Our plants run handling and assembly robots, and our own crews repair them. Most wrist and gripper damage starts when a tool hits a fixture, so we want a pneumatic, self-resetting collision sensor between wrist and tool. It guards tools, not people.

1. Volume: 600 a year.
2. Tool: 20 kg, centre of mass 200 mm from the tool face. At full air pressure it must not release in a 30 m/s² emergency stop.
3. Release at 6.2 bar: 4,715 N in a straight push; 220 to 450 N·m in twist and in tilt. Tilt thresholds differ by no more than 10 % between directions. The cell's air regulator can lower all of them to a quarter.
4. Travel after release: 10 mm push, 8° tilt any way, 18° twist either way.
5. It resets by itself, with the tool back within 0.05 mm.
6. If air fails, the tool stays on the robot.
7. Signal: a closed circuit opens within 1 mm of push or 1° of tilt or twist. 24 V input, 28 V and 125 mA at most. M8 three-pin male connector, A-coded; contact from pin 1 to pins 3 and 4.
8. Size: 130 mm diameter, at most 100 mm high, 3.2 kg. One projection may reach 85 mm from the axis.
9. Robot side: flat plates, four screws at 90° on a 117 mm circle. Some plates take M8 screws from the robot side, others have M6 threads. Two 6 mm dowels lie on the same circle, 20° and 215° counterclockwise from one screw, seen on the sensor's robot face.
10. Tool side: ISO 9409-1-100-6-M8 screws, with two opposite 8 mm pins on the 100 mm circle.
11. Air: 1/8 NPT at some sites, G 1/8 at others.
12. Indoor dust and oil mist. The dirtiest cells will add a boot later.
13. The connector is replaced on the robot, without opening the air side. The switching point is reset on the bench without dismantling.

## Design

**What must hold and what must let go**

In an emergency stop the tool pulls sideways with 20 × (9.8 + 30) = 796 N. Its centre of mass lies 256 mm from the point about which the seat that I arrive at below lets the tool tilt, so the seat must hold 204 N·m. Release must lie between 220 and 450 N·m, and fall with air pressure.

The push threshold sets the piston: 4,715 N / 0.62 N/mm² = 7,605 mm². A bore of 103 mm round a 30 mm post gives 7,625 mm² and 4,728 N.

**Choosing the joint**

| Choice | Taken | Rejected, and why |
|---|---|---|
| Preload | Air piston | Coil springs: their force cannot follow the regulator |
| Piston | Annular, round a post | Full disc, 98.4 mm: no dry place on the axis for the switch. Laid across the wall, a 22 mm switch does not fit in 15.8 mm |
| Seat | Three spherical segments in three V-grooves | Cone: only friction resists twist |
| Sphere | 16 mm radius, cut to 8 mm high | Whole balls of 8 mm radius: contact pressure rises by 2^(2/3), from an estimated 3,500 to 5,560 MPa; I allow 4,200 |
| Tilt edge | Ring between the segments | Segments alone: (21 + 23.7) mm × 4,728 N = 211 N·m, too low |

Six contact points fix the tool in all directions, so it returns to one place. The cam that carries the grooves lies on the tool side of the stem's ears. A pull, or lost air, leaves the stem hanging in the cam: the ears reach 47.3 mm radius and the cam's bore is 38.3 mm.

**Twist: a steep seat, then a ramp**

The segments sit at 42 mm radius. Before friction, a flank of 51.5° holds 4,728 × 0.042 × tan 51.5° = 250 N·m. At 45° it would hold 199 N·m, too little. At 60° and a friction of 0.11 it would reach 452 N·m, too much.

The flank cannot run on. Twenty degrees is 14.7 mm of arc, which would lift the stem 18 mm. So a knee of 20 mm radius leads into a 25° ramp, and full twist lifts 11.5 mm. That sets the piston's stroke at 11.7 mm.

**Tilt: nearly the same lever all round**

Over a segment the stem rocks at 42 mm radius; between segments it rocks on the clearance ring at 35.1 mm. A round pressing ring on the piston would give levers of 65.7 and 58.8 mm, 12 % apart. I give it three lobes, in line with the segments. The levers become 60.7 and 58.8 mm, and the thresholds 287 and 278 N·m before friction. The least lever, about 33° from a segment, is 57.3 mm, or 271 N·m. Ten degrees lifts the piston by 60.7 × sin 10° = 10.5 mm, within the stroke.

The rocking edges fall away at 13°, more than the tilt, so no sharp corner bites. The clearance ring is ground to leave 0.01 mm under the seated stem. It therefore takes over from the segments after 0.01 / 14.1 rad = 0.04° of tilt. The piston's force stays central until its guide play is used up, so above 21 mm × 4,728 N = 99 N·m the tool can rock by about 0.1° before the full lever acts.

**Guiding and sealing the piston**

The piston runs on two lands that span 23 mm. With 0.04 mm of play it cocks by 0.1°. The skirt runs in a 104 mm entry bore. This is wider than the outer O-ring, which so passes the stop screws' holes unharmed. Both O-rings have 3 mm cord in 2.65 mm glands, a squeeze of 12 %. Three dog-point screws in skirt slots stop the piston turning, which keeps the lobes in line.

**Opening the circuit**

A normally closed plunger switch sits inside the post. A spring of about 5 N holds a dished plate against the lobed ring. When the piston lifts, the plate follows, pushes the plunger and lands on the post after 1.5 mm. The plunger has 2 mm, so overtravel cannot crush it.

The switch's carrier is spring-loaded against an M3 screw of 0.5 mm pitch, which sets the opening point between 0.3 and 1.3 mm; I set 0.64 mm.

**Wires, air and faces**

- Two 0.8 mm wires rise through the post, cross the robot face in a channel under an adhesive strip, and drop to a plug behind the connector block. A board in the block bridges pins 3 and 4.
- The wall has both ports. G 1/8 is plugged and NPT open; sites with G fittings need an NPT plug.
- The robot-side holes are tapped M8 for 14 mm and continue at 6.8 mm, so M6 screws pass through from notches in the cover, before the tool plate goes on.
- Stem and tool plate share two 6 mm dowels on a 44 mm circle. An estimated 331 N·m at most puts 7,520 N on each, or 266 MPa of shear if the screws' friction takes nothing. They are hardened pins; the plate's aluminium bears 7,520 / (6 × 10) = 125 MPa, under its yield of 240 MPa.

**Pieces at 600 a year**

Castings would still need every bore, seat and thread cut, so the main pieces come from bar.

| Piece | Material | Process and what it asks |
|---|---|---|
| Body | aluminium 6061-T6 | Turned, milled; bores and post finished in one chucking, hard anodised, honed |
| Cover, tool plate | aluminium 6061-T6 | Turned, drilled, anodised |
| Piston | aluminium 7075-T6 | Turned, milled, hard anodised, lapped |
| Cam, segments, lobed ring | tool steel O1 | Turned, milled, hardened through, ground; working faces open to the wheel |
| Stem, clearance ring | alloy steel 42CrMo4 | Turned, stem also milled; only rubbing faces hardened, then ground |
| Switch carrier | brass C360 | Turned, tapped |
| Actuation plate, spring plate, standoffs | stainless steel 303 | Turned |
| Spring stop | stainless steel 304 | Laser-cut, countersunk |
| Two springs | spring steel | Coiled |
| Connector block | aluminium 6061-T6 | Milled from the back, hard anodised |
| Block gasket | rubber NBR | Laser-cut |
| Board | FR4 | Etched, soldered |
| Strip, labels | PET | Die-cut |

Switch, M8 connector, header, plugs, O-rings, nylon washer, screws and dowels are bought.

**Assembly and repair**

1. The trip screw goes into the body, then piston, lobed ring and seals; the stop screws hold them.
2. Switch and carrier follow, plug first, then the carrier's spring, spring stop, standoffs, actuation plate, spring and spring plate.
3. The stem with its segments is laid on the lobed ring.
4. The cover, already carrying cam and clearance ring, goes on with its marks in line with the stem's and closes the unit with four M6 screws.
5. Connector block, strip, port plug, labels and tool plate come last.

One M3 screw frees the connector block, and slack in the wires lets it be unplugged. The trip screw is reached from the robot face once the strip is peeled off.

**Verdict on each need**

| Need | Verdict |
|---|---|
| 600 a year | Not shown: no moulds or casting tools, but the machine hours per unit have to be worked out |
| 20 kg, 30 m/s² | Met: 204 against 271 N·m; the tool can rock by about 0.1° in such a stop |
| Push 4,715 N | 4,728 N, less 5 N of spring, is 4,723 N without friction; not shown with seal friction, which has to be measured |
| Twist and tilt, 220 to 450 N·m | Lower limit met: 250 and 271 N·m without friction. Upper limit to be tested; I estimate up to 331 and 370 |
| Tilt within 10 % | 6 % by the levers; to be tested with friction |
| Down to a quarter | Force follows pressure; reset at low pressure to be tested |
| Travel | Met: 11.7 mm, 10°, 20° |
| Return within 0.05 mm | To be tested at full pressure. At a quarter, a tool held sideways isn't kept seated: 196 N × 256 mm = 50 N·m, against 21 mm × 1,182 N = 25 N·m. It can sag by about 0.4 mm; you have to say whether such cells can keep 3.2 bar |
| Tool kept without air | Met, by the cam |
| Signal | Met as set: 0.64 mm, about 0.6° in tilt and 0.7° in twist |
| Electrical ratings, connector | Met: switch for 28 V, 125 mA; M8, A-coded, pin 1 to pins 3 and 4 |
| Size | Met: 130 mm, with labels 0.2 mm proud; 87 mm high; connector block to 77 mm |
| Mass | Met: under 3 kg |
| Robot, tool and air interfaces | Met: M8 or M6 and 6 mm dowels on 117 mm; M8 and 8 mm pins on 100 mm; both air threads, with the spare NPT plug noted |
| Dust, oil mist | To be tested without a boot. Joint, block and channel are sealed. The gap round the stem is open until a boot is fitted; its threads are in the cover |
| Repairs | Met; resetting the switching point takes a new channel strip |

Weak spots, still open:

- The clearance ring is ground to suit its cover, cam and stem, so the four must be replaced as a set; whether your crews can stock it is to be asked.
- A spring opens the contact, so a broken spring gives no signal. To open it without a spring, a ramp on the piston must push a shorter switch sideways; a plate fixed to the piston would land on the post after 1.5 mm of the 11.7 mm stroke. Nor does lost air reliably give one; the supply needs its own pressure switch.
- The piston has no wear bands and depends on its grease; wear under 4,728 N × 23.7 / 23 = 4.9 kN per land in a tilt has to be tested.
- The knee carries an estimated 3,750 MPa in a full-pressure twist, the highest contact load in the unit, against 4,200 allowed; the twist tests must look for dents.

design.py (build123d, millimetres) builds the pieces and their assembly, and ends with product, the parts list, where each made piece names the folder of its shop programs. Its other words: bodies: what moves as one, the first standing still; joins: how the copies of a body hold; joints: a tree, each at 0 in the pose drawn; after: joints that move first; holds_by: the pair that keeps a setting, or hand, or load; stops: copies that meet at the end of a range; followers: pushed along until they touch; springs: their two ends; cables: drawn only; order: each copy with the way it comes from, and how far; show: about six seconds of the product at work; stands: false if it is held, hung or bolted down; mounted: what a wall, door or bench holds; part_of: the larger machine; carries: the load of its use; yearly: how many are made in a year; spec: the ratings, loads, sizes and flows of such a product; turn: leaves its place by turning; tools: tool points with their payload. Part 1 of 2:

FILE: design.py
"""Pneumatic, self-resetting collision sensor for a robot's wrist, 130 mm size, on its tool plate.

Air presses the piston on the stem and seats the stem's three ball segments in the cam's V-grooves.
A push, twist or tilt lifts the piston; the actuation plate follows it and opens the switch in the post.
Molybdenum grease lies on cam, segments, shoulder, clearance ring and lobed ring; PTFE grease on bore, post, piston and seals.
Angles run from +X; the connector block stands at 180 degrees.
"""
from math import atan, cos, hypot, radians, sin, tan

from build123d import *


# ---- Ratings
STROKE, TILT, TWIST = 11.7, 10, 20
MAX_BAR, BREAKAWAY_N = 6.2, 4715
TOOL_KG = 20
TRIP, TRIP_RANGE = 0.64, (0.3, 1.3)  # piston travel at which the switch opens

# ---- Main sizes
OD, HEIGHT = 130, 75
R = OD / 2
EDGE = 0.4  # broken edges
LEAD = 1  # lead-in of 30 degrees where an O-ring passes
LEAD_R = LEAD * tan(radians(30))
FLAT = 63.5  # from the axis to the flat under the connector block
SLIP, PRESS = 0.02, -0.02  # reamed holes for m6 dowels, ISO 2338 and ISO 8734
REAM_STOCK, REAM_RUN_OUT = 0.2, 0.6
PITCH = {2: 0.4, 3: 0.5, 4: 0.7, 6: 1, 8: 1.25}  # ISO metric coarse
TAP_DRILL = {2: 1.6, 3: 2.5, 4: 3.3, 6: 5, 8: 6.8}
CLEAR = {2: 2.4, 3: 3.4, 4: 4.5, 6: 6.6}
SUNK_HEAD = {2: 4.5, 4: 9, 6: 13.5}  # ISO 10642
RUN_OUT, SHORT_RUN_OUT = 3, 1.7  # pitches of drilled hole under a thread
CROWN = 13  # the edges that the stem rocks on fall away by this angle, more than the tilt
MOUTH = 0.6  # a hole's chamfer is this much wider than the hole
PLAY = 0.06  # of the bare piston in both bores and on the post; anodised, then honed and lapped, it has 0.04 and cocks by 0.1 degree

# ---- Body (z = 0 at the joint face)
BODY_H = 40
BORE_D, PISTON_ID = 103, 30  # 7,630 mm2 of piston area
POST_D = PISTON_ID - PLAY
ENTRY_D, ENTRY_H, ENTRY_RAMP = 104, 15.3, 20  # guides the skirt, and is wider than the O-ring, which passes the stop screws' holes untouched
ENTRY_RAMP_H = (ENTRY_D - BORE_D) / 2 / tan(radians(ENTRY_RAMP))
FLOOR_T, POST_END = 4, 2.5
BORE_H = BODY_H - FLOOR_T
BOLT_R, MOUNT_ANGLE, MOUNT_M, MOUNT_DEPTH = 58.5, 70, 8, 14  # robot face: M8 from above, or M6 through from the notches
DOWEL_D, DOWEL_ANGLES = 6, (0, 195)
COVER_SCREW_R, COVER_SCREW_ANGLE, COVER_SCREW_M, COVER_SCREW_DEPTH = 58, 45, 6, 15
STOP_ANGLES, STOP_Z, STOP_M = (90, 210, 330), 11, 8
DOG_D, DOG_L, STOP_L, DOG_R = 5.5, 4, 12, 48.8  # ISO 4028 M8x12
PORT_Z, PORT_MOUTH = 32, 0.6
PORT_PLUG_L = 8  # DIN 906 R 1/8: it tightens and seals on its 1:16 taper, which is drawn parallel
# 1/8-27 NPT (ASME B1.20.1), cut with a 1:16 taper tap and drawn plain; NPT_D is its major diameter in the gauge plane, at the mouth
NPT_ANGLE, NPT_D, NPT_PITCH, NPT_TAPER, NPT_DRILL, NPT_THREAD, NPT_DEPTH = 270, 10.24, 0.941, 16, 8.7, 10, 11.6
G_ANGLE, G_D, G_PITCH, G_DRILL, G_THREAD, G_DEPTH = 285, 9.73, 0.907, 8.8, 9, 10.6  # G 1/8, ISO 228
SPOT_D, SPOT_DEPTH = 15, 0.8
AIR_D, AIR_RISE = 3.5, 2.2  # the air way lies above the piston's seal at full stroke
TAG_ANGLE, TAG_Z, TAG_L, TAG_W, TAG_DEPTH = 110, 31, 19, 5.5, 1.2  # recess for the serial number
STRIP_X, STRIP_L, STRIP_W, STRIP_T, STRIP_CORNER, STRIP_GAP = -26, 69, 8.8, 0.5, 2.5, 0.3
CHANNEL_W, CHANNEL_DEPTH = 3.6, 2.3
WIRE_HOLE_X, WIRE_HOLE_D, WIRE_FUNNEL_D = -1.7, 4.5, 5.7  # passes the switch's plug, 4 across corners
WELL_X, WELL_L, WELL_W, WELL_DEPTH = -56.7, 7, 6, 8  # the wires drop through it to the plug
PLUG_Z, WINDOW_W, WINDOW_H, WINDOW_DEPTH, WINDOW_CORNER = 34.3, 13, 5.6, 9.5, 2  # side cavity for the plug and the wires' slack
ADJUST_X, ADJUST_M, ADJUST_L = 3.1, 3, 8
SWITCH_BORE_D, SWITCH_BORE_TOP = 9.5, 32
STANDOFF_X, STANDOFF_M, STANDOFF_DEPTH, STANDOFF_SEAT_D, STANDOFF_SEAT = 8.7, 3, 6.5, 5.1, 2
KEEPER_L, KEEPER_W, KEEPER_T, KEEPER_GAP, KEEPER_HOLE = 20.6, 10.2, 1.9, 0.2, 6.5  # spring stop
KEEPER_Y, KEEPER_M, KEEPER_DEPTH = 7.3, 2, 5.2
BODY_SECTION = [(0, 0), (R - EDGE, 0), (R, EDGE), (R, BODY_H - EDGE), (R - EDGE, BODY_H), (0, BODY_H)]
BORE_WALL = [(ENTRY_D / 2 + LEAD_R / 2, 0), (ENTRY_D / 2, LEAD / 2), (ENTRY_D / 2, ENTRY_H), (BORE_D / 2, ENTRY_H + ENTRY_RAMP_H), (BORE_D / 2, BORE_H, 0.8)]
POST_WALL = [(POST_D / 2 - LEAD_R, POST_END), (POST_D / 2, POST_END + LEAD), (POST_D / 2, BORE_H, 0.8)]

# ---- Cover (z = 0 at the joint face)
RIM_H, BOSS_H, BOSS_R, BOSS_SIDE, BOSS_FLAT_R = 12, 20, 54, 16.8, 40
RING_M, RING_PITCH = 72, 1  # M72x1
SEAT_DEPTH, SEAT_D, SEAT_H, COVER_ROOM_R = 13, 95.1, 4, 50
NOTCH_W, NOTCH_DEPTH = 11.5, 5
NOTCH_BEVEL_OUT, NOTCH_BEVEL_R = 4, 8.6  # a cone from outside the rim takes off each notch's two corners
SCALLOP_D = 16  # in the boss, behind the mounting screws and the cover screws
SEAL_ID, SEAL_CORD, SEAL_GROOVE_W, SEAL_GROOVE_DEPTH = 105, 1.5, 1.9, 1.15
BOOT_R, BOOT_M, BOOT_DEPTH, BOOT_OFFSETS = 58, 3, 6, (-12.5, 12.5, 45)  # tapped for the optional boot
BOOT_PIN_R, BOOT_PIN_ANGLES, BOOT_PIN_D, BOOT_PIN_L, BOOT_PIN_IN = 38.4, (40, 160, 280), 2.5, 6, 4.8
BOSS_SLOPE = (BOSS_H - BOSS_SIDE) / (BOSS_R - BOSS_FLAT_R)
MARK_ANGLE, MARK_DEPTH = 15, 0.3
# Alignment marks on rim and boss: from, to, height at the start, slope
MARKS = [(57.5, R + 1, -RIM_H, 0), (BOSS_FLAT_R - 2, BOSS_R, -BOSS_H - 2 * BOSS_SLOPE, BOSS_SLOPE)]
CAM_SCREW_R, CAM_SCREW_M, CAM_SCREW_SEAT, CAM_SCREW_BORE, CAM_SCREW_L = 43, 4, 16.8, 7.5, 12
CAM_SCREW_ANGLES = (0, 60, 75, 105, 120, 180, 195, 225, 240, 315, 330, 345)
CAM_DOWEL_ANGLES, CAM_DOWEL_D, CAM_DOWEL_L, CAM_DOWEL_IN, CAM_DOWEL_DEPTH = (90, 295), 4, 12, 6, 7
COVER_OUTSIDE = [(RING_M / 2 + EDGE, -BOSS_H), (BOSS_FLAT_R, -BOSS_H), (BOSS_R, -BOSS_SIDE, 2.5), (BOSS_R, -RIM_H, 1.2),
                 (R - EDGE, -RIM_H), (R, EDGE - RIM_H), (R, -EDGE), (R - EDGE, 0)]
COVER_INSIDE = [(COVER_ROOM_R + EDGE, 0), (COVER_ROOM_R, -EDGE), (COVER_ROOM_R, -SEAT_H), (SEAT_D / 2, SEAT_H - SEAT_DEPTH),
                (SEAT_D / 2, -SEAT_DEPTH, 0.4), (RING_M / 2 + EDGE, -SEAT_DEPTH), (RING_M / 2, -SEAT_DEPTH - EDGE),
                (RING_M / 2, EDGE - BOSS_H)]

# ---- Clearance ring (z = 0 at its outer end)
# It is screwed down on its flange at 40 N m. Its face is ground to suit the stem, as that sits in the cam at full pressure.
RING_ID, RING_H, RING_FLANGE_D, RING_RELIEF, RING_GAP = 66, 10, 76.2, 2, 0.01
RING_FLANGE_T = RING_H - BOSS_H + SEAT_DEPTH
RING_ALLOWANCE = 0.15  # off the thread's pitch diameter
RING_THREAD_L = RING_H - RING_FLANGE_T - RING_RELIEF
RING_ROOT_R, RELIEF_R = RING_M / 2 - 0.7, 0.5
SPANNER_R, SPANNER_D, SPANNER_DEPTH = 34.3, 1.2, 2.5
RING_OUTSIDE = [(RING_ROOT_R, 0), (RING_M / 2, 0.7), (RING_M / 2, RING_THREAD_L), (RING_ROOT_R, RING_THREAD_L, RELIEF_R),
                (RING_ROOT_R, RING_H - RING_FLANGE_T, RELIEF_R), (RING_FLANGE_D / 2, RING_H - RING_FLANGE_T), (RING_FLANGE_D / 2, RING_H, 0.5)]
RING_INSIDE = [(RING_ID / 2, RING_H, 1.2), (RING_ID / 2, 0.3), (RING_ID / 2 + 0.3, 0)]

# ---- Cam and ball segments (cam: z = 0 on its seat; segment: z = 0 on its ear)
SEAT_ANGLES, SEAT_R = (30, 150, 270), 42
BALL_R, SEGMENT_H, SEGMENT_FLAT = 16, 8, 4.4
SEGMENT_CHAMFER = 0.5  # clears the round corner of the ear's step
SPIGOT_BORE, SPIGOT_D, SPIGOT_H, SPIGOT_DEPTH, SEGMENT_M, SEGMENT_DEPTH = 7, 6.98, 1.5, 1.7, 4, 6.3  # ground spigot in a reamed bore
CAM_OD, CAM_ID, CAM_H, CAM_BEVEL, CAM_SCREW_DEPTH = 94.9, 76.6, 20, 1.5, 9.5
BALL_Z = 21.7  # the seated ball's centre above the cam's seat
FLANK, RAMP, GROOVE_FLOOR = 51.5, 25, 4.7  # greased, the flank breaks away at 307 N m; full twist ends 0.2 short of the stroke
KNEE_R, SEAT_RUN = 20, 1.2  # at full pressure the flat seat bears 3,500 MPa in a tilt, the knee 3,750 in a twist; 4,200 is the limit
KNEE_RUN = SEAT_RUN + KNEE_R * tan(radians(FLANK - RAMP) / 2)
CONTACT = (BALL_R * sin(radians(FLANK)), BALL_Z - BALL_R * cos(radians(FLANK)))
KNEE = (CONTACT[0] + KNEE_RUN * cos(radians(FLANK)), CONTACT[1] + KNEE_RUN * sin(radians(FLANK)))
GROOVE_HALF = [(CONTACT[0] - (CONTACT[1] - GROOVE_FLOOR) / tan(radians(FLANK)), GROOVE_FLOOR, 5), (*KNEE, KNEE_R),
               (KNEE[0] + (CAM_H + 2 - KNEE[1]) / tan(radians(RAMP)), CAM_H + 2)]
GROOVE = [(-v, *rest) for v, *rest in GROOVE_HALF[::-1]] + GROOVE_HALF
CAM_OUTSIDE = [(CAM_OD / 2 - 0.8, 0), (CAM_OD / 2, 0.8), (CAM_OD / 2, CAM_H - CAM_BEVEL), (CAM_OD / 2 - CAM_BEVEL, CAM_H)]
CAM_INSIDE = [(CAM_ID / 2 + 1, CAM_H), (CAM_ID / 2, CAM_H - 1), (CAM_ID / 2, EDGE), (CAM_ID / 2 + EDGE, 0)]

# ---- Stem and tool plate (stem: z = 0 at the tool face)
PLATE_T, PLATE_EDGE = 12, 0.6
PILOT_D, PILOT_H, NECK_D, NECK_TAPER = 52, 1.3, 54.6, 12
SHOULDER_Z = HEIGHT - BODY_H - BOSS_H + RING_H + RING_GAP
SHOULDER_R, COLLAR_R, STEM_H, SHOULDER_CROWN_W, SHOULDER_CROWN_R = 37.3, 35.7, 43, 1.3, 8
EAR_Z = HEIGHT - BODY_H - SEAT_DEPTH + BALL_Z - BALL_R + SEGMENT_H
EAR_R, EAR_W, EAR_STEP, EAR_ROOT, EAR_SINK = 47.3, 24, 1, 5, 1
EAR_STEP_R = SEAT_R - SEGMENT_FLAT - 0.05
COLLAR_FILLET, STEP_FILLET = 1.5, 0.4  # the corners under each ear, which a tilt bends
DISH_Z, DISH_R, DISH_TOP_R = 34, 29.3, 31.3
HOLLOW_R, HOLLOW_LOW_R, HOLLOW_STEP_Z, HOLLOW_Z = 17.8, 16, 16, 6
TOOL_R, TOOL_M, TOOL_DEPTH, TOOL_RELIEF_D, DOWEL_RELIEF_D = 22, 6, 12.5, 9.5, 12  # tool face: M6 and 6 mm dowels on a 44 mm circle
TOOL_SCREW_ANGLES, TOOL_DOWEL_ANGLES = (67.5, 112.5, 157.5, 247.5, 292.5, 337.5), (22.5, 202.5)
TOOL_DOWEL_L, TOOL_DOWEL_DEPTH, TOOL_HEAD_D, TOOL_HEAD_DEPTH = 20, 11, 11, 6.6
# Tool side of the plate: bolt circle, threads and pin of ISO 9409-1-100-6-M8, with a second pin in place of its centring recess
FLANGE_R, FLANGE_M, FLANGE_THREAD, FLANGE_PIN_D, FLANGE_PIN_DEPTH, FLANGE_PIN_ANGLES = 50, 8, 8.5, 8, 9, (0, 180)
FLANGE_SCREW_ANGLES = [30 + 60 * k for k in range(6)]
STEM_MARK_R, STEM_MARK_TOP = 1.19, 11  # the line on the neck that meets the cover's marks
STEM_MARK = [(NECK_D / 2 + (z - PILOT_H) * tan(radians(NECK_TAPER)) + (STEM_MARK_R - MARK_DEPTH) / cos(radians(NECK_TAPER)), z) for z in (0.5, STEM_MARK_TOP)]
STEM_OUTSIDE = [(PILOT_D / 2 - 0.3, 0), (PILOT_D / 2, 0.3), (PILOT_D / 2, PILOT_H), (NECK_D / 2, PILOT_H, 0.5),
                (NECK_D / 2 + (SHOULDER_Z - PILOT_H) * tan(radians(NECK_TAPER)), SHOULDER_Z, 0.8),
                (SHOULDER_R - SHOULDER_CROWN_W, SHOULDER_Z, SHOULDER_CROWN_R), (SHOULDER_R, SHOULDER_Z + SHOULDER_CROWN_W * tan(radians(CROWN)), 0.5),
                (SHOULDER_R, SHOULDER_Z + 3), (COLLAR_R - EDGE, EAR_Z - EAR_STEP, COLLAR_FILLET),
                (EAR_R, EAR_Z - EAR_STEP), (EAR_R, STEM_H - 0.3), (EAR_R - 0.3, STEM_H)]
STEM_INSIDE = [(DISH_TOP_R, STEM_H, 1), (DISH_R, DISH_Z, 1.2), (HOLLOW_R + 0.3, DISH_Z), (HOLLOW_R, DISH_Z - 0.3),
               (HOLLOW_R, HOLLOW_STEP_Z), (HOLLOW_LOW_R, HOLLOW_STEP_Z - HOLLOW_R + HOLLOW_LOW_R), (HOLLOW_LOW_R, HOLLOW_Z, 0.8)]
EAR_SEAT = [(EAR_STEP_R, EAR_Z - 2 * EAR_STEP), (EAR_R + 1, EAR_Z - 2 * EAR_STEP), (EAR_R + 1, EAR_Z), (EAR_STEP_R, EAR_Z, STEP_FILLET)]
PLATE_SECTION = [(0, 0), (R - PLATE_EDGE, 0), (R, PLATE_EDGE), (R, PLATE_T - PLATE_EDGE), (R - PLATE_EDGE, PLATE_T), (0, PLATE_T)]

# ---- Piston and lobed ring (piston: z = 0 under its head; ring: z = 0 at its working face)
PISTON_D, HEAD_T, PAD_R, PAD_H = BORE_D - PLAY, 12, 44, 0.5
LAND_D, LAND_H = ENTRY_D - PLAY, 3.2  # the skirt's land and the crown's guide it, as far apart as the stroke allows
SKIRT_R, SKIRT_H, SKIRT_ROOT, HUB_D, HUB_H = 48.7, 12, 3.05, 35.8, 10  # the anodised hub slips into the lobed ring's bore as hardened
CORD, GLAND_W, GLAND_DEPTH, GLAND_Z = 3, 4, 2.65, 6.5  # 12 % of squeeze, for a sliding air seal
OUTER_ROOT_R, INNER_ROOT_R = BORE_D / 2 - GLAND_DEPTH, POST_D / 2 + GLAND_DEPTH
POCKET_R, POCKET_D, POCKET_Z, POCKET_COUNT = 38, 18, 3, 6
SLOT_W, SLOT_R, SLOT_PLAY = 6.35, 49.5, 0.4
LOBE_SCREW_R, LOBE_M, LOBE_HEAD_D, LOBE_HEAD_Z, LOBE_DEPTH = 22.5, 4, 7.5, 7.5, 8
LOBE_SEAL_D, LOBE_SEAL_CORD, LOBE_SEAL_DEPTH = 7.1, 1, 0.75
LOBE_OFFSET, LOBE_R, LOBE_FLANK_OFFSET = 14.5, 12, 27  # the lever of a tilt is 59 mm toward a lobe and 61 mm toward a flank
LOBE_CROWN_W, LOBE_CROWN_R = 1.4, 12  # at full tilt a lobe presses the stem's dish with 2,850 MPa
LOBE_FLANK_R = LOBE_R + hypot(LOBE_OFFSET + LOBE_FLANK_OFFSET / 2, LOBE_FLANK_OFFSET * sin(radians(60)))
LOBE_BORE_D, LIP_D, LIP_H = 36, 30.4, 2.8
PISTON_OUTSIDE = [(LAND_D / 2 - 0.3, -SKIRT_H), (LAND_D / 2, 0.3 - SKIRT_H), (LAND_D / 2, LAND_H - SKIRT_H), (PISTON_D / 2, LAND_H + 0.5 - SKIRT_H),
                  (PISTON_D / 2, HEAD_T - PAD_H - LEAD / 2), (PISTON_D / 2 - LEAD_R / 2, HEAD_T - PAD_H), (PAD_R + PAD_H, HEAD_T - PAD_H), (PAD_R, HEAD_T)]
PISTON_INSIDE = [(PISTON_ID / 2 + 2 * EDGE, HEAD_T), (PISTON_ID / 2, HEAD_T - 2 * EDGE), (PISTON_ID / 2, EDGE - HUB_H), (PISTON_ID / 2 + EDGE, -HUB_H)]

# ---- Springs: wire, outside diameter, active coils, free length
PLATE_SPRING = (1.4, 26.4, 2, 13.5)
CARRIER_SPRING = (0.7, 8.4, 4, 11.5)

# ---- Switch and its actuator
SWITCH_M, SWITCH_PITCH, SWITCH_L, SWITCH_CAP_D, SWITCH_CAP_L = 6, 0.5, 18, 5.3, 4  # M6x0.5
PLUNGER_D, PLUNGER_OUT, PLUNGER_L = 2.5, 2, 7
CARRIER_D, CARRIER_L, CARRIER_THREAD, CARRIER_GAP, CARRIER_WIRE_D = 9.35, 17.5, 10, 2, 4.4
ACTUATOR_D, ACTUATOR_T, DISH_D, DISH_ID, DISH_H, ACTUATOR_HOLE = 32.4, 1, 29.8, 27, 2, 5.3
STANDOFF_D, STANDOFF_ID, STANDOFF_L = 5, 3.2, 13.5
RETAINER_D, RETAINER_T, RETAINER_RIM, RETAINER_SPIGOT_D, RETAINER_SEAT = 26.4, 2.5, 1.3, 23.4, 1

# ---- Connector block (x = 0 on its back, z = 0 at its underside)
BLOCK_W, BLOCK_H, BLOCK_T, BLOCK_CORNER, BLOCK_BOTTOM = 19, 26.2, 12.4, 1.5, 12.8
GASKET_T, GASKET_GAP = 0.5, 0.4  # the block's screw, at 0.45 N m, squeezes it by about a fifth
GASKET_WINDOW_W, GASKET_WINDOW_H, GASKET_PIN_HOLE = 8, 4.6, 2.6
BLOCK_TOP_FLAT, BLOCK_SLOPE_H, BLOCK_ROUND, BLOCK_ROUND_OUT = 2, 6.5, 1, 0.01  # the slope's rounds run out just clear of the sides
BLOCK_SLOPE = atan(BLOCK_SLOPE_H / (BLOCK_T - BLOCK_TOP_FLAT))
BLOCK_SCREW_Z, BLOCK_M, BLOCK_SCREW_DEPTH, BLOCK_HEAD_D, BLOCK_HEAD_DEPTH = 15.2, 3, 7, 7.3, 4.3
BLOCK_PIN_Z, BLOCK_PIN_D, BLOCK_PIN_L, BLOCK_PIN_DEPTH = 2.7, 2.5, 8, 4.5
BOARD_W, BOARD_H, BOARD_T, BOARD_CORNER, BOARD_Z, BOARD_GAP, LEDGE = 14, 19, 1, 2, 14.8, 0.15, 1
BOARD_SEAT, UNDER_BOARD = 2.2, 4.8
LEAD_ROOM_Z, LEAD_ROOM_H, LEAD_ROOM_W, LEAD_ROOM_DEPTH = 8.4, 4.6, 9, 9.3
BLOCK_POCKETS = [(BOARD_W + 2 * BOARD_GAP, BOARD_H + 2 * BOARD_GAP, BOARD_Z, BOARD_SEAT),
                 (BOARD_W - 2 * LEDGE, BOARD_H - 2 * LEDGE, BOARD_Z, UNDER_BOARD),
                 (LEAD_ROOM_W, LEAD_ROOM_H, LEAD_ROOM_Z, LEAD_ROOM_DEPTH)]
M8_X, M8_Z, M8_M, M8_PITCH, M8_IN, M8_OUT = -6.2, 9, 6, 0.5, 4, 10  # IEC 61076-2-104, three pins, A-coded
M8_THREAD, M8_DEPTH = 5, 6.2
M8_PINS = {"1": (1.7, 0.3), "4": (0, -1.5), "3": (-1.7, 0.3)}
LEAD_PADS = {"1": (2.8, 2.8), "3": (3.7, 4.7), "4": (4.6, 6.6)}  # at the board's far end, so that the leads let it be lifted out for soldering
HEADER_PITCH, HEADER_W, HEADER_D, HEADER_H, PLUG_H, PLUG_GRIP = 1.25, 4.3, 3.2, 4.2, 4, 0.04
WIRE_D, LEAD_D = 0.8, 0.6

# ---- Labels: angle of the middle, height of the middle on the body, width
LABEL_H, LABEL_T, LABEL_CORNER = 19, 0.2, 1.6
WIRING_LABEL, PRESSURE_LABEL = (208.3, 27.2, 25.4), (278.3, 12.6, 38.1)

# ---- Heights above the floor
Z_STEM = PLATE_T
Z_TOP = Z_STEM + HEIGHT
Z_JOINT = Z_TOP - BODY_H
Z_CAM = Z_JOINT - SEAT_DEPTH
Z_PISTON = Z_JOINT + BORE_H - STROKE - HEAD_T
Z_LOBES = Z_STEM + DISH_Z
Z_POST = Z_JOINT + POST_END
Z_SWITCH = Z_LOBES + DISH_H + PLUNGER_OUT
Z_CARRIER = Z_JOINT + SWITCH_BORE_TOP - CARRIER_GAP - CARRIER_L
CARRIER_SHOULDER = Z_SWITCH + SWITCH_L + SWITCH_CAP_L - Z_CARRIER  # the switch is tightened against it
Z_STANDOFF = Z_POST + STANDOFF_SEAT - STANDOFF_L
Z_RETAINER = Z_STANDOFF + RETAINER_SEAT - RETAINER_T
Z_BLOCK = Z_JOINT + BLOCK_BOTTOM
Z_PIVOT = 45  # the cam's bore keeps this point of the stem on the axis as it tilts
RING_RISE, SIDE_RISE = 6.2, 7.3  # how far a full tilt lifts that point: on the clearance ring, and on a segment that lies to one side
X_BLOCK = -FLAT - GASKET_GAP
X_BOARD = X_BLOCK - BOARD_SEAT + BOARD_T
LOBE_H = Z_PISTON - Z_LOBES
LOBE_INSIDE = [(LOBE_BORE_D / 2 + 0.3, LOBE_H), (LOBE_BORE_D / 2, LOBE_H - 0.3), (LOBE_BORE_D / 2, LIP_H, 0.4), (LIP_D / 2, LIP_H),
               (LIP_D / 2, 0.2), (LIP_D / 2 + 0.2, 0)]
SLOT_END = Z_JOINT + STOP_Z + DOG_D / 2 + SLOT_PLAY - Z_PISTON
PLATE_TRAVEL = Z_POST - Z_LOBES - DISH_H
PLATE_SPRING_FITTED = Z_LOBES + DISH_H - ACTUATOR_T - Z_RETAINER - RETAINER_RIM
CARRIER_SPRING_FITTED = Z_CARRIER - Z_POST - KEEPER_T
MOUNT_ANGLES = [MOUNT_ANGLE + 90 * k for k in range(4)]
COVER_SCREW_ANGLES = [COVER_SCREW_ANGLE + 90 * k for k in range(4)]
BOOT_ANGLES = [a + offset for a in MOUNT_ANGLES for offset in BOOT_OFFSETS]
POCKET_ANGLES = [360 / POCKET_COUNT * k for k in range(POCKET_COUNT)]
UP = (Align.CENTER, Align.CENTER, Align.MIN)
DOWN = (Align.CENTER, Align.CENTER, Align.MAX)


def polar(radius, angle):
    return radius * cos(radians(angle)), radius * sin(radians(angle))


def from_above(radius, angles, z):
    """Places on a circle, on a face that looks up."""
    return [Pos(*polar(radius, a), z) for a in angles]


def from_below(radius, angles, z):
    """Places on a circle, on a face that looks down."""
    return [Pos(*polar(radius, a), z) * Rot(180, 0, 0) for a in angles]


def wall(angle, z, radius=R):
    """A plane on the wall: z points outward, y upward."""
    return Plane(origin=(*polar(radius, angle), z), x_dir=(*polar(1, angle + 90), 0), z_dir=(*polar(1, angle), 0))


def outline(corners, plane=Plane.XZ):
    """A closed sketch through corners (u, v) or (u, v, radius)."""
    with BuildSketch(plane) as sketch:
        Polygon(*[c[:2] for c in corners], align=None)
        for u, v, *radius in corners:
            if radius:
                fillet(sketch.vertices().sort_by_distance((u, v, 0))[0], radius[0])
    return sketch.sketch


def chamfered_hole(d, depth):
    CounterSinkHole(d / 2, (d + MOUTH) / 2, depth, counter_sink_angle=90)


def tapped_hole(m, depth, pitches=RUN_OUT):
    """A blind thread, drilled some pitches deeper."""
    chamfered_hole(m, depth)
    Hole(TAP_DRILL[m] / 2, depth + pitches * PITCH[m])


def dowel_hole(d, depth):
    """A blind reamed hole, drilled a little deeper."""
    chamfered_hole(d, depth)
    Hole((round(d, 1) - REAM_STOCK) / 2, depth + REAM_RUN_OUT)


def make_body():
    with BuildPart() as body:
        revolve(outline(BODY_SECTION), Axis.Z)
        # Cylinder: the room between bore and post, with lead-ins for both O-rings
        revolve(outline([(0, 0), *BORE_WALL, *POST_WALL[::-1], (0, POST_END)]), Axis.Z, mode=Mode.SUBTRACT)
        with Locations((-FLAT, 0, 0)):
            Box(R, R, BODY_H, align=(Align.MAX, Align.CENTER, Align.MIN), mode=Mode.SUBTRACT)
        # Robot face and joint face
        with Locations(from_above(BOLT_R, MOUNT_ANGLES, BODY_H)):
            chamfered_hole(MOUNT_M, MOUNT_DEPTH)
            Hole(TAP_DRILL[MOUNT_M] / 2, BODY_H)
        with Locations(from_above(BOLT_R, DOWEL_ANGLES, BODY_H) + from_below(BOLT_R, DOWEL_ANGLES, 0)):
            chamfered_hole(DOWEL_D + SLIP, BODY_H / 2)
        with Locations(from_below(COVER_SCREW_R, COVER_SCREW_ANGLES, 0)):
            tapped_hole(COVER_SCREW_M, COVER_SCREW_DEPTH)
        # Post: switch bore, spring stop and standoffs
        post_end = Plane((0, 0, POST_END), x_dir=(1, 0, 0), z_dir=(0, 0, -1))
        with BuildSketch(post_end):
            SlotOverall(KEEPER_L + 2 * KEEPER_GAP, KEEPER_W + 2 * KEEPER_GAP, rotation=90)
        extrude(amount=-KEEPER_T, mode=Mode.SUBTRACT)
        with Locations(post_end):
            Hole(SWITCH_BORE_D / 2, SWITCH_BORE_TOP - POST_END)
        with Locations(from_below(STANDOFF_X, (0, 180), POST_END)):
            chamfered_hole(STANDOFF_SEAT_D, STANDOFF_SEAT)
            Hole(STANDOFF_M / 2, STANDOFF_SEAT + STANDOFF_DEPTH)
            Hole(TAP_DRILL[STANDOFF_M] / 2, STANDOFF_SEAT + STANDOFF_DEPTH + RUN_OUT * PITCH[STANDOFF_M])
        with Locations(from_below(KEEPER_Y, (90, 270), POST_END + KEEPER_T)):
            tapped_hole(KEEPER_M, KEEPER_DEPTH)
        # Wire way: up the post, along the channel under the strip, down the well and out of the window
        with BuildSketch(Plane.XY.offset(BODY_H)):
            with Locations((STRIP_X, 0)):
                RectangleRounded(STRIP_L + 2 * STRIP_GAP, STRIP_W + 2 * STRIP_GAP, STRIP_CORNER + STRIP_GAP)
        extrude(amount=-STRIP_T, mode=Mode.SUBTRACT)
        with BuildSketch(Plane.XY.offset(BODY_H)):
            with Locations(((WELL_X + WIRE_HOLE_X) / 2, 0)):
                SlotCenterToCenter(WIRE_HOLE_X - WELL_X, CHANNEL_W)
        extrude(amount=-CHANNEL_DEPTH, mode=Mode.SUBTRACT)
        with BuildSketch(Plane.XY.offset(BODY_H)):
            with Locations((WELL_X, 0)):
                RectangleRounded(WELL_L, WELL_W, WINDOW_CORNER)
        extrude(amount=-WELL_DEPTH, mode=Mode.SUBTRACT)
        with Locations(from_below(WIRE_HOLE_X, [0], SWITCH_BORE_TOP)):
            CounterSinkHole(WIRE_HOLE_D / 2, WIRE_FUNNEL_D / 2, BODY_H - SWITCH_BORE_TOP, counter_sink_angle=118)
        with Locations((ADJUST_X, 0, BODY_H)):
            Hole(ADJUST_M / 2, BODY_H - SWITCH_BORE_TOP)
        with BuildSketch(wall(180, PLUG_Z, FLAT)):
            RectangleRounded(WINDOW_W, WINDOW_H, WINDOW_CORNER)
        extrude(amount=-WINDOW_DEPTH, mode=Mode.SUBTRACT)
        # Seat of the connector block
        with Locations(wall(180, BLOCK_BOTTOM + BLOCK_SCREW_Z, FLAT)):
            tapped_hole(BLOCK_M, BLOCK_SCREW_DEPTH)
        with Locations(wall(180, BLOCK_BOTTOM + BLOCK_PIN_Z, FLAT)):
            dowel_hole(BLOCK_PIN_D + SLIP, BLOCK_PIN_DEPTH)
        # Stop screws
        with Locations([wall(a, STOP_Z) for a in STOP_ANGLES]):
            CounterSinkHole(STOP_M / 2, STOP_M / 2 + PORT_MOUTH, R - ENTRY_D / 2 + 1, counter_sink_angle=90)
        # Air ports
        with BuildSketch(wall(G_ANGLE, PORT_Z)):
            with Locations((0, SPOT_D / 2)):
                SlotCenterToCenter(SPOT_D, SPOT_D, rotation=90)
        extrude(amount=-SPOT_DEPTH, mode=Mode.SUBTRACT)
        for angle, face, d, threaded, drill, depth in ((NPT_ANGLE, R, NPT_D, NPT_THREAD, NPT_DRILL, NPT_DEPTH),
                                                       (G_ANGLE, R - SPOT_DEPTH, G_D, G_THREAD, G_DRILL, G_DEPTH)):
            with Locations(wall(angle, PORT_Z, face)):
                CounterSinkHole(d / 2, d / 2 + PORT_MOUTH, threaded, counter_sink_angle=90)
                Hole(drill / 2, depth)
                with Locations((0, AIR_RISE)):
                    Hole(AIR_D / 2, R - BORE_D / 2 + 1)
        with BuildSketch(wall(TAG_ANGLE, TAG_Z)):
            SlotOverall(TAG_L, TAG_W)
        extrude(amount=-TAG_DEPTH, mode=Mode.SUBTRACT)
    return body.part


def make_cover():
    with BuildPart() as cover:
        revolve(outline(COVER_OUTSIDE + COVER_INSIDE), Axis.Z)
        with Locations((-FLAT, 0, 0)):
            Box(R, R, RIM_H, align=(Align.MAX, Align.CENTER, Align.MAX), mode=Mode.SUBTRACT)
        with BuildSketch():
            Circle((SEAL_ID + SEAL_CORD + SEAL_GROOVE_W) / 2)
            Circle((SEAL_ID + SEAL_CORD - SEAL_GROOVE_W) / 2, mode=Mode.SUBTRACT)
        extrude(amount=-SEAL_GROOVE_DEPTH, mode=Mode.SUBTRACT)
        # Notches for the heads of the mounting screws
        with BuildSketch(Plane.XY.offset(NOTCH_DEPTH - RIM_H)):
            with PolarLocations(BOLT_R + NOTCH_W / 2, 4, MOUNT_ANGLE):
                SlotCenterToCenter(NOTCH_W, NOTCH_W)
        extrude(amount=-BOSS_H, mode=Mode.SUBTRACT)
        with Locations(from_above(BOLT_R, MOUNT_ANGLES, 0)):
            Hole(TAP_DRILL[MOUNT_M] / 2, RIM_H)
        with Locations(from_below(R + NOTCH_BEVEL_OUT, MOUNT_ANGLES, -RIM_H)):
            Cone(0, NOTCH_BEVEL_R, NOTCH_BEVEL_R, align=DOWN, mode=Mode.SUBTRACT)
        with Locations(from_below(BOLT_R, MOUNT_ANGLES, -RIM_H) + from_below(COVER_SCREW_R, COVER_SCREW_ANGLES, -RIM_H)):
            Cylinder(SCALLOP_D / 2, BOSS_H, align=UP, mode=Mode.SUBTRACT)
        with Locations(from_below(COVER_SCREW_R, COVER_SCREW_ANGLES, -RIM_H)):
            CounterSinkHole(CLEAR[COVER_SCREW_M] / 2, SUNK_HEAD[COVER_SCREW_M] / 2, RIM_H, counter_sink_angle=90)
        with Locations(from_above(BOLT_R, DOWEL_ANGLES, 0)):
            chamfered_hole(DOWEL_D + PRESS, RIM_H)
        with Locations(from_below(CAM_SCREW_R, CAM_SCREW_ANGLES, -BOSS_H)):
            CounterBoreHole(CLEAR[CAM_SCREW_M] / 2, CAM_SCREW_BORE / 2, BOSS_H - CAM_SCREW_SEAT, BOSS_H - SEAT_DEPTH)
        with Locations(from_above(CAM_SCREW_R, CAM_DOWEL_ANGLES, -SEAT_DEPTH)):
            chamfered_hole(CAM_DOWEL_D + PRESS, BOSS_H - SEAT_DEPTH)
        with Locations(from_below(BOOT_R, BOOT_ANGLES, -RIM_H)):
            tapped_hole(BOOT_M, BOOT_DEPTH)
        with Locations(from_below(BOOT_PIN_R, BOOT_PIN_ANGLES, -BOSS_H)):
            dowel_hole(BOOT_PIN_D + PRESS, BOOT_PIN_IN)
        for start, end, z, slope in MARKS:
            mark = outline([(-2 * MARK_DEPTH, -MARK_DEPTH), (2 * MARK_DEPTH, -MARK_DEPTH), (0, MARK_DEPTH)], wall(MARK_ANGLE, z, start))
            extrude(mark, (end - start) * hypot(1, slope), dir=Vector(*polar(1, MARK_ANGLE), slope).normalized(), mode=Mode.SUBTRACT)
    return cover.part


def make_clearance_ring():
    with BuildPart() as ring:
        revolve(outline(RING_OUTSIDE + RING_INSIDE), Axis.Z)
        with Locations(from_below(SPANNER_R, MOUNT_ANGLES, 0)):
            Hole(SPANNER_D / 2, SPANNER_DEPTH)
    return ring.part


def make_cam():
    with BuildPart() as cam:
        revolve(outline(CAM_OUTSIDE + CAM_INSIDE), Axis.Z)
        for angle in SEAT_ANGLES:
            extrude(outline(GROOVE, wall(angle, 0, CAM_ID / 4)), CAM_OD / 2, dir=(*polar(1, angle), 0), mode=Mode.SUBTRACT)
        with Locations(from_below(CAM_SCREW_R, CAM_SCREW_ANGLES, 0)):
            tapped_hole(CAM_SCREW_M, CAM_SCREW_DEPTH)
        with Locations(from_below(CAM_SCREW_R, CAM_DOWEL_ANGLES, 0)):
            dowel_hole(CAM_DOWEL_D + SLIP, CAM_DOWEL_DEPTH)
    return cam.part


def make_ball_segment():
    """+X points away from the sensor's axis."""
    with BuildPart() as segment:
        with Locations((0, 0, BALL_R - SEGMENT_H)):
            Sphere(BALL_R)
        with BuildSketch():
            with Locations((-SEAT_R, 0)):
                Circle(EAR_R)
            with Locations((-SEGMENT_FLAT, 0)):
                Rectangle(2 * BALL_R, 2 * BALL_R, align=(Align.MIN, Align.CENTER), mode=Mode.INTERSECT)
        extrude(amount=-BALL_R, mode=Mode.INTERSECT)
        chamfer(segment.edges().filter_by(Axis.Y).sort_by(Axis.X)[0], SEGMENT_CHAMFER)
        Cylinder(SPIGOT_D / 2, SPIGOT_H, align=UP)
        chamfer(segment.edges().sort_by(Axis.Z)[-1], 0.3)
        with Locations((0, 0, SPIGOT_H)):
            tapped_hole(SEGMENT_M, SEGMENT_DEPTH, SHORT_RUN_OUT)
    return segment.part


def make_stem():
    length = (Vector(STEM_MARK[1]) - Vector(STEM_MARK[0])).length + STEM_MARK_R
    with BuildPart() as mark:
        revolve(outline([(0, 0), (STEM_MARK_R, 0), (STEM_MARK_R, length, STEM_MARK_R - 0.01), (0, length)]), Axis.Z)
    with BuildPart() as stem:
        revolve(outline([(0, 0), *STEM_OUTSIDE, *STEM_INSIDE, (0, HOLLOW_Z)]), Axis.Z)
        # Three ears are left of the flange
        with BuildSketch(Plane.XY.offset(EAR_Z - EAR_STEP - 1)) as gaps:
            Circle(EAR_R + 1)
            Circle(COLLAR_R, mode=Mode.SUBTRACT)
            with PolarLocations(EAR_R, 3, SEAT_ANGLES[0]):
                Rectangle(EAR_R, EAR_W, mode=Mode.SUBTRACT)
            fillet(gaps.vertices().filter_by(lambda v: hypot(v.X, v.Y) < COLLAR_R + 0.1), EAR_ROOT)
        extrude(amount=STEM_H, mode=Mode.SUBTRACT)
        # Each segment lies against a step, with its spigot in a counterbore
        for angle in SEAT_ANGLES:
            extrude(outline(EAR_SEAT, wall(angle - 90, 0, 0)), EAR_W, both=True, mode=Mode.SUBTRACT)
        with Locations(from_below(SEAT_R, SEAT_ANGLES, EAR_Z)):
            Hole(SPIGOT_BORE / 2, SPIGOT_DEPTH)
            Hole((SPIGOT_BORE - REAM_STOCK) / 2, SPIGOT_DEPTH + REAM_RUN_OUT)
        with Locations(from_above(SEAT_R, SEAT_ANGLES, STEM_H - EAR_SINK)):
            CounterSinkHole(CLEAR[SEGMENT_M] / 2, SUNK_HEAD[SEGMENT_M] / 2, STEM_H - EAR_Z, counter_sink_angle=90)
        # Tool face
        for angles, d in ((TOOL_SCREW_ANGLES, TOOL_RELIEF_D), (TOOL_DOWEL_ANGLES, DOWEL_RELIEF_D)):
            with Locations(from_below(TOOL_R, angles, 0)):
                Hole(d / 2, PILOT_H)
        with Locations(from_below(TOOL_R, TOOL_SCREW_ANGLES, PILOT_H)):
            tapped_hole(TOOL_M, TOOL_DEPTH - PILOT_H)
        with Locations(from_below(TOOL_R, TOOL_DOWEL_ANGLES, PILOT_H)):
            dowel_hole(DOWEL_D + SLIP, TOOL_DOWEL_DEPTH - PILOT_H)
        # Alignment mark
        start, end = (Vector(*polar(r, MARK_ANGLE), z) for r, z in STEM_MARK)
        with Locations(Plane(start, z_dir=end - start)):
            add(mark.part, mode=Mode.SUBTRACT)
    return stem.part


def make_tool_plate():
    with BuildPart() as plate:
        revolve(outline(PLATE_SECTION), Axis.Z)
        with Locations(from_below(TOOL_R, TOOL_SCREW_ANGLES, 0)):
            CounterBoreHole(CLEAR[TOOL_M] / 2, TOOL_HEAD_D / 2, TOOL_HEAD_DEPTH, PLATE_T)
        with Locations(from_below(TOOL_R, TOOL_DOWEL_ANGLES, 0)):
            chamfered_hole(DOWEL_D + PRESS, PLATE_T)
        with Locations(from_below(FLANGE_R, FLANGE_SCREW_ANGLES, 0)):
            tapped_hole(FLANGE_M, FLANGE_THREAD, SHORT_RUN_OUT)
        with Locations(from_below(FLANGE_R, FLANGE_PIN_ANGLES, 0)):
            dowel_hole(FLANGE_PIN_D + SLIP, FLANGE_PIN_DEPTH)
    return plate.part


def make_piston():
    with BuildPart() as piston:
        underside = [(HUB_D / 2 - EDGE, -HUB_H), (HUB_D / 2, EDGE - HUB_H), (HUB_D / 2, 0), (SKIRT_R, 0, SKIRT_ROOT),
                     (SKIRT_R, 2 * EDGE - SKIRT_H), (SKIRT_R + 2 * EDGE, -SKIRT_H)]
        revolve(outline(PISTON_OUTSIDE + PISTON_INSIDE + underside), Axis.Z)
        with BuildSketch(Plane.XY.offset(GLAND_Z)):
            Circle(BORE_D / 2)
            Circle(OUTER_ROOT_R, mode=Mode.SUBTRACT)
            Circle(INNER_ROOT_R)
        extrude(amount=GLAND_W / 2, both=True, mode=Mode.SUBTRACT)
        with Locations(from_above(POCKET_R, POCKET_ANGLES, HEAD_T)):
            Hole(POCKET_D / 2, HEAD_T - POCKET_Z)
        # Slots for the dog points
        with BuildSketch(Plane.XY.offset(SLOT_END)):
            with PolarLocations(SLOT_R + SLOT_W / 2, 3, STOP_ANGLES[0]):
                SlotCenterToCenter(SLOT_W, SLOT_W)
        extrude(amount=-SKIRT_H - SLOT_END, mode=Mode.SUBTRACT)
        # The lobed ring's screws, each sealed by an O-ring
        with Locations(from_above(LOBE_SCREW_R, SEAT_ANGLES, HEAD_T)):
            CounterBoreHole(CLEAR[LOBE_M] / 2, LOBE_HEAD_D / 2, HEAD_T - LOBE_HEAD_Z, HEAD_T)
        with Locations(from_below(LOBE_SCREW_R, SEAT_ANGLES, 0)):
            Hole(LOBE_SEAL_D / 2, LOBE_SEAL_DEPTH)
    return piston.part


def lobe_corners():
    """Where each lobe's arc begins and ends."""
    corners = []
    for angle in SEAT_ANGLES:
        lobe = Vector(polar(LOBE_OFFSET, angle))
        for side in (-1, 1):
            flank = Vector(polar(LOBE_FLANK_OFFSET, angle - side * 120))
            corners.append(tuple(lobe + (lobe - flank).normalized() * LOBE_R)[:2])
    return corners


def make_lobed_ring():
    corners = lobe_corners()
    with BuildPart() as ring:
        with BuildSketch():
            with BuildLine():
                for k, start in enumerate(corners):
                    RadiusArc(start, corners[(k + 1) % 6], -(LOBE_FLANK_R if k % 2 else LOBE_R))
            make_face()
        extrude(amount=LOBE_H)
        working_face = ring.faces().sort_by(Axis.Z)[0]
        chamfer(working_face.edges(), LOBE_CROWN_W, LOBE_CROWN_W * tan(radians(CROWN)), reference=working_face)
        fillet(ring.faces().sort_by(Axis.Z)[0].edges(), LOBE_CROWN_R)
        revolve(outline([(0, LOBE_H), *LOBE_INSIDE, (0, 0)]), Axis.Z, mode=Mode.SUBTRACT)
        with Locations(from_above(LOBE_SCREW_R, SEAT_ANGLES, LOBE_H)):
            tapped_hole(LOBE_M, LOBE_DEPTH)
    return ring.part


def coil(spring, fitted):
    wire, outside = spring[:2]
    with BuildPart() as tube:
        with BuildSketch():
            Circle(outside / 2)
            Circle(outside / 2 - wire, mode=Mode.SUBTRACT)
        extrude(amount=fitted)
    return tube.part


def make_plate_spring():
    return coil(PLATE_SPRING, PLATE_SPRING_FITTED)


def make_carrier_spring():
    return coil(CARRIER_SPRING, CARRIER_SPRING_FITTED)


def make_switch_carrier():
    with BuildPart() as carrier:
        Cylinder(CARRIER_D / 2, CARRIER_L, align=UP)
        chamfer(carrier.edges().filter_by(GeomType.CIRCLE), 0.3)
        with Locations(Rot(180, 0, 0)):
            Hole(SWITCH_M / 2, CARRIER_THREAD)
            Hole((SWITCH_M - SWITCH_PITCH) / 2, CARRIER_SHOULDER)
            Hole(CARRIER_WIRE_D / 2, CARRIER_L)
    return carrier.part


def make_spring_stop():
    with BuildPart() as stop:
        with BuildSketch():
            SlotOverall(KEEPER_L, KEEPER_W, rotation=90)
            Circle(KEEPER_HOLE / 2, mode=Mode.SUBTRACT)
        extrude(amount=KEEPER_T)
        with Locations(from_below(KEEPER_Y, (90, 270), 0)):
            CounterSinkHole(CLEAR[KEEPER_M] / 2, SUNK_HEAD[KEEPER_M] / 2, KEEPER_T, counter_sink_angle=90)
    return stop.part


def make_actuation_plate():
    """A dish whose rim lies on the lobed ring; z = 0 on that rim."""
    with BuildPart() as plate:
        revolve(outline([(0, DISH_H), (0, DISH_H - ACTUATOR_T), (DISH_ID / 2, DISH_H - ACTUATOR_T), (DISH_ID / 2, -ACTUATOR_T),
                         (ACTUATOR_D / 2, -ACTUATOR_T), (ACTUATOR_D / 2, 0), (DISH_D / 2, 0), (DISH_D / 2, DISH_H - 0.3),
                         (DISH_D / 2 - 0.3, DISH_H)]), Axis.Z)
        with Locations(from_above(STANDOFF_X, (0, 180), DISH_H)):
            Hole(ACTUATOR_HOLE / 2, DISH_H)
    return plate.part


def make_spring_plate():
    with BuildPart() as plate:
        Cylinder(RETAINER_D / 2, RETAINER_RIM, align=UP)
        Cylinder(RETAINER_SPIGOT_D / 2, RETAINER_T, align=UP)
        chamfer(plate.edges().sort_by(Axis.Z)[-1], 0.3)
        with Locations(from_above(STANDOFF_X, (0, 180), RETAINER_T)):
            CounterBoreHole(CLEAR[STANDOFF_M] / 2, STANDOFF_SEAT_D / 2, RETAINER_SEAT, RETAINER_T)
    return plate.part


def make_standoff():
    with BuildPart() as standoff:
        Cylinder(STANDOFF_D / 2, STANDOFF_L, align=UP)
        chamfer(standoff.edges().filter_by(GeomType.CIRCLE), 0.3)
        with Locations(Rot(180, 0, 0)):
            chamfered_hole(STANDOFF_ID, STANDOFF_L)
    return standoff.part


def make_connector_block():
    back = Plane.YZ
    with BuildPart() as block:
        with BuildSketch(back):
            with Locations((0, BLOCK_H / 2)):
                RectangleRounded(BLOCK_W, BLOCK_H, BLOCK_CORNER)
        extrude(amount=-BLOCK_T)
        fillet(block.faces().sort_by(Axis.X)[0].edges(), BLOCK_ROUND)
        # The sloped top, with its two side edges rounded
        with BuildSketch(Plane((-BLOCK_TOP_FLAT, 0, BLOCK_H), x_dir=(0, 1, 0), z_dir=(cos(BLOCK_SLOPE), 0, sin(BLOCK_SLOPE)))):
            RectangleRounded(BLOCK_W + 2 * BLOCK_ROUND_OUT, 2 * BLOCK_H, BLOCK_ROUND, align=(Align.CENTER, Align.MAX))
        extrude(amount=2 * BLOCK_H, both=True, mode=Mode.INTERSECT)
        # Ledge for the board, room for its soldered pins, and room for the connector's leads
        for w, h, z, depth in BLOCK_POCKETS:
            with BuildSketch(back):
                with Locations((0, z)):
                    RectangleRounded(w, h, BOARD_CORNER)
            extrude(amount=-depth, mode=Mode.SUBTRACT)
        with Locations(wall(180, BLOCK_SCREW_Z, BLOCK_T)):
            CounterBoreHole(CLEAR[BLOCK_M] / 2, BLOCK_HEAD_D / 2, BLOCK_HEAD_DEPTH, BLOCK_T)
        with Locations(wall(0, BLOCK_PIN_Z, 0)):
            dowel_hole(BLOCK_PIN_D + PRESS, BLOCK_PIN_DEPTH)
        with Locations(Plane((M8_X, -BLOCK_W / 2, M8_Z), x_dir=(1, 0, 0), z_dir=(0, -1, 0))):
            Hole(M8_M / 2, M8_THREAD)
            Hole((M8_M - M8_PITCH) / 2, M8_DEPTH)
    return block.part


def make_block_gasket():
    """Lies flat; y = 0 at the block's underside."""
    with BuildPart() as gasket:
        with BuildSketch():
            with Locations((0, BLOCK_H / 2)):
                RectangleRounded(BLOCK_W, BLOCK_H, BLOCK_CORNER)
            with Locations((0, PLUG_Z - BLOCK_BOTTOM)):
                RectangleRounded(GASKET_WINDOW_W, GASKET_WINDOW_H, WINDOW_CORNER, mode=Mode.SUBTRACT)
            with Locations((0, BLOCK_SCREW_Z)):
                Circle(CLEAR[BLOCK_M] / 2, mode=Mode.SUBTRACT)
            with Locations((0, BLOCK_PIN_Z)):
                Circle(GASKET_PIN_HOLE / 2, mode=Mode.SUBTRACT)
        extrude(amount=GASKET_T)
    return gasket.part


def make_board():
    with BuildPart() as board:
        with BuildSketch():
            RectangleRounded(BOARD_W, BOARD_H, BOARD_CORNER)
            with Locations((0, BLOCK_SCREW_Z - BOARD_Z)):
                Circle(CLEAR[BLOCK_M] / 2, mode=Mode.SUBTRACT)
        extrude(amount=BOARD_T)
    return board.part


def make_channel_strip():
    with BuildPart() as strip:
        with BuildSketch():
            RectangleRounded(STRIP_L, STRIP_W, STRIP_CORNER)
        extrude(amount=STRIP_T)
    return strip.part


def label(width):
    """As it lies on the body's wall, its middle on +X."""
    with BuildPart() as shell:
        with BuildSketch():
            Circle(R + LABEL_T)
            Circle(R, mode=Mode.SUBTRACT)
        extrude(amount=LABEL_H, both=True)
        with BuildSketch(Plane.YZ):
            RectangleRounded(2 * R * sin(width / OD), LABEL_H, LABEL_CORNER)
        extrude(amount=OD, mode=Mode.INTERSECT)
    return shell.part


def make_wiring_label():
    return label(WIRING_LABEL[2])


def make_pressure_label():
    return label(PRESSURE_LABEL[2])


# ---- Bought pieces

def hex_socket(across_flats, z, depth):
    with BuildSketch(Plane.XY.offset(z)) as socket:
        RegularPolygon(across_flats / 2, 6, major_radius=False)
    extrude(socket.sketch, -depth, mode=Mode.SUBTRACT)


def cap_screw(m, length, head_d, head_h, key):
    tip = max(0.1 * m, min(0.12 * m, 0.5))
    with BuildPart() as screw:
        revolve(outline([(0, -length), (m / 2 - tip, -length), (m / 2, tip - length), (m / 2, 0), (head_d / 2, 0), (head_d / 2, 0.9 * head_h),
                         (head_d / 2 - 0.1 * head_h, head_h), (0, head_h)]), Axis.Z)
        hex_socket(key, head_h, 0.55 * head_h)
    return screw.part

def sunk_screw(m, length, key):
    with BuildPart() as screw:
        revolve(outline([(0, -length), (0.4 * m, -length), (m / 2, 0.1 * m - length), (m / 2, -0.62 * m), (1.12 * m, 0), (0, 0)]), Axis.Z)
        hex_socket(key, 0, 0.44 * m)
    return screw.part


def set_screw(d, length, key, dog_d=None, dog_l=0):
    tip = 0.12 * d
    point = [(dog_d / 2, -length), (dog_d / 2, dog_l - length), (d / 2 - tip, dog_l - length)] if dog_d else [(d / 2 - tip, -length)]
    with BuildPart() as screw:
        revolve(outline([(0, -length), *point, (d / 2, dog_l + tip - length), (d / 2, -tip / 2), (d / 2 - tip / 2, 0), (0, 0)]), Axis.Z)
        hex_socket(key, 0, min(0.78 * d, 0.55 * (length - dog_l)))
    return screw.part


def dowel(d, length):
    with BuildPart() as pin:
        Cylinder(d / 2, length, align=UP)
        chamfer(pin.edges().filter_by(GeomType.CIRCLE), 0.1 * d)
    return pin.part


def o_ring(bore, cord):
    with BuildPart() as ring:
        Torus((bore + cord) / 2, cord / 2)
    return ring.part


def make_nylon_washer():
    with BuildPart() as washer:
        Cylinder(3.5, 0.5, align=UP)
        Hole(1.6)
    return washer.part


def make_switch():
    with BuildPart() as switch:
        Cylinder(SWITCH_M / 2, SWITCH_L, align=UP)
        chamfer(switch.edges().filter_by(GeomType.CIRCLE), 0.3)
        Cylinder(SWITCH_CAP_D / 2, SWITCH_L + SWITCH_CAP_L, align=UP)
        Hole(PLUNGER_D / 2 + 0.03, PLUNGER_L + 0.1)
    return switch.part


def make_switch_plunger():
    with BuildPart() as plunger:
        Cylinder(PLUNGER_D / 2, PLUNGER_L, align=UP)
        fillet(plunger.edges().sort_by(Axis.Z)[0], 1)
    return plunger.part


def make_m8_connector():
    """z = 0 at its shoulder; neck, M8x1 collar and shroud outside, thread inside the block, where its three potted leads come out."""
    with BuildPart() as connector:
        revolve(outline([(0, -M8_IN), (M8_M / 2, -M8_IN), (M8_M / 2, 0), (3.4, 0), (3.4, 3.2), (4, 3.8), (4, 6.6), (3.45, 7.2),
                         (3.45, M8_OUT), (2.85, M8_OUT), (2.85, 4), (0, 4)]), Axis.Z)
        with Locations([(*at, 4) for at in M8_PINS.values()]):
            Cylinder(0.5, 5, align=UP)
        with Locations([wall(a, 1.7, 3.4) for a in (0, 90, 180, 270)]):
            Hole(1, 0.6)  # for the spanner
    return connector.part


def make_header():
    with BuildPart() as header:
        Box(HEADER_W, HEADER_D, HEADER_H, align=UP)
        with Locations((0, 0, HEADER_H)):
            Box(HEADER_W - 1, HEADER_D - 1, PLUG_H - 1, align=DOWN, mode=Mode.SUBTRACT)
        with Locations((0, HEADER_D / 2, HEADER_H)):
            Box(1, 2, PLUG_H - 1, align=DOWN, mode=Mode.SUBTRACT)
    return header.part


def make_plug():
    with BuildPart() as plug:
        Box(HEADER_W - 1 + PLUG_GRIP, HEADER_D - 1, PLUG_H, align=UP)
        with Locations((0, HEADER_D / 4, 0)):
            Box(0.9, HEADER_D / 2, PLUG_H, align=UP)  # key
    return plug.part


if __name__ == "__main__":
    segment, standoff = make_ball_segment(), make_standoff()
    cover_screw, segment_screw, keeper_screw = sunk_screw(6, 25, 4), sunk_screw(4, 10, 2.5), sunk_screw(2, 6, 1.3)
    cam_screw, lobe_screw = cap_screw(4, CAM_SCREW_L, 7, 2.8, 2.5), cap_screw(4, 14, 7, 4, 3)
    standoff_screw, tool_screw = cap_screw(3, 20, 5.5, 3, 2.5), cap_screw(6, 16, 10, 6, 5)
    stop_screw = set_screw(STOP_M, STOP_L, 4, DOG_D, DOG_L)
    long_dowel, cam_dowel, boot_pin = dowel(DOWEL_D, TOOL_DOWEL_L), dowel(CAM_DOWEL_D, CAM_DOWEL_L), dowel(BOOT_PIN_D, BOOT_PIN_L)
    screw_seal = o_ring(5, LOBE_SEAL_CORD)
    on_board = wall(0, Z_BLOCK + BOARD_Z, X_BOARD - BOARD_T).location
    on_header = wall(0, Z_JOINT + PLUG_Z, X_BOARD).location
    on_counterbore = wall(180, Z_BLOCK + BLOCK_SCREW_Z, BLOCK_T - BLOCK_HEAD_DEPTH - X_BLOCK).location
    assembly = Compound(children=[
        Pos(0, 0, Z_JOINT) * make_body(),  # Body-1
        Pos(0, 0, Z_JOINT) * make_cover(),  # Cover-1
        Pos(0, 0, Z_JOINT - BOSS_H) * make_clearance_ring(),  # Clearance ring-1
        Pos(0, 0, Z_CAM) * make_cam(),  # Cam-1
        *[p * cam_screw for p in from_below(CAM_SCREW_R, CAM_SCREW_ANGLES, Z_JOINT - CAM_SCREW_SEAT)],  # Cam screw
        *[p * cam_dowel for p in from_above(CAM_SCREW_R, CAM_DOWEL_ANGLES, Z_CAM - CAM_DOWEL_IN)],  # Cam dowel
        *[p * boot_pin for p in from_below(BOOT_PIN_R, BOOT_PIN_ANGLES, Z_JOINT - BOSS_H + BOOT_PIN_IN)],  # Boot pin
        *[p * long_dowel for p in from_above(BOLT_R, DOWEL_ANGLES, Z_JOINT - RIM_H)],  # Cover dowel
        *[p * cover_screw for p in from_below(COVER_SCREW_R, COVER_SCREW_ANGLES, Z_JOINT - RIM_H + 0.03)],  # Cover screw
        Pos(0, 0, Z_JOINT - SEAL_GROOVE_DEPTH / 2) * o_ring(SEAL_ID, SEAL_CORD),  # Cover seal-1
        *[wall(a, Z_JOINT + STOP_Z, DOG_R + STOP_L).location * stop_screw for a in STOP_ANGLES],  # Stop screw
        wall(G_ANGLE, Z_JOINT + PORT_Z, R - SPOT_DEPTH + 0.4).location * set_screw(G_D, PORT_PLUG_L, 5),  # Port plug-1
        Pos(0, 0, Z_PISTON) * make_piston(),  # Piston-1
        Pos(0, 0, Z_PISTON + GLAND_Z) * o_ring(97, CORD),  # Bore seal-1
        Pos(0, 0, Z_PISTON + GLAND_Z) * o_ring(29.5, CORD),  # Post seal-1
        Pos(0, 0, Z_LOBES) * make_lobed_ring(),  # Lobed ring-1
        *[p * lobe_screw for p in from_above(LOBE_SCREW_R, SEAT_ANGLES, Z_PISTON + LOBE_HEAD_Z)],  # Ring screw
        *[p * screw_seal for p in from_above(LOBE_SCREW_R, SEAT_ANGLES, Z_PISTON + LOBE_SEAL_DEPTH / 2)],  # Screw seal
        Pos(0, 0, Z_STEM) * make_stem(),  # Stem-1
        *[Rot(0, 0, a) * Pos(SEAT_R, 0, Z_STEM + EAR_Z) * segment for a in SEAT_ANGLES],  # Ball segment
        *[p * segment_screw for p in from_above(SEAT_R, SEAT_ANGLES, Z_STEM + STEM_H - EAR_SINK - 0.02)],  # Segment screw
        Pos(0, 0, 0) * make_tool_plate(),  # Tool plate-1
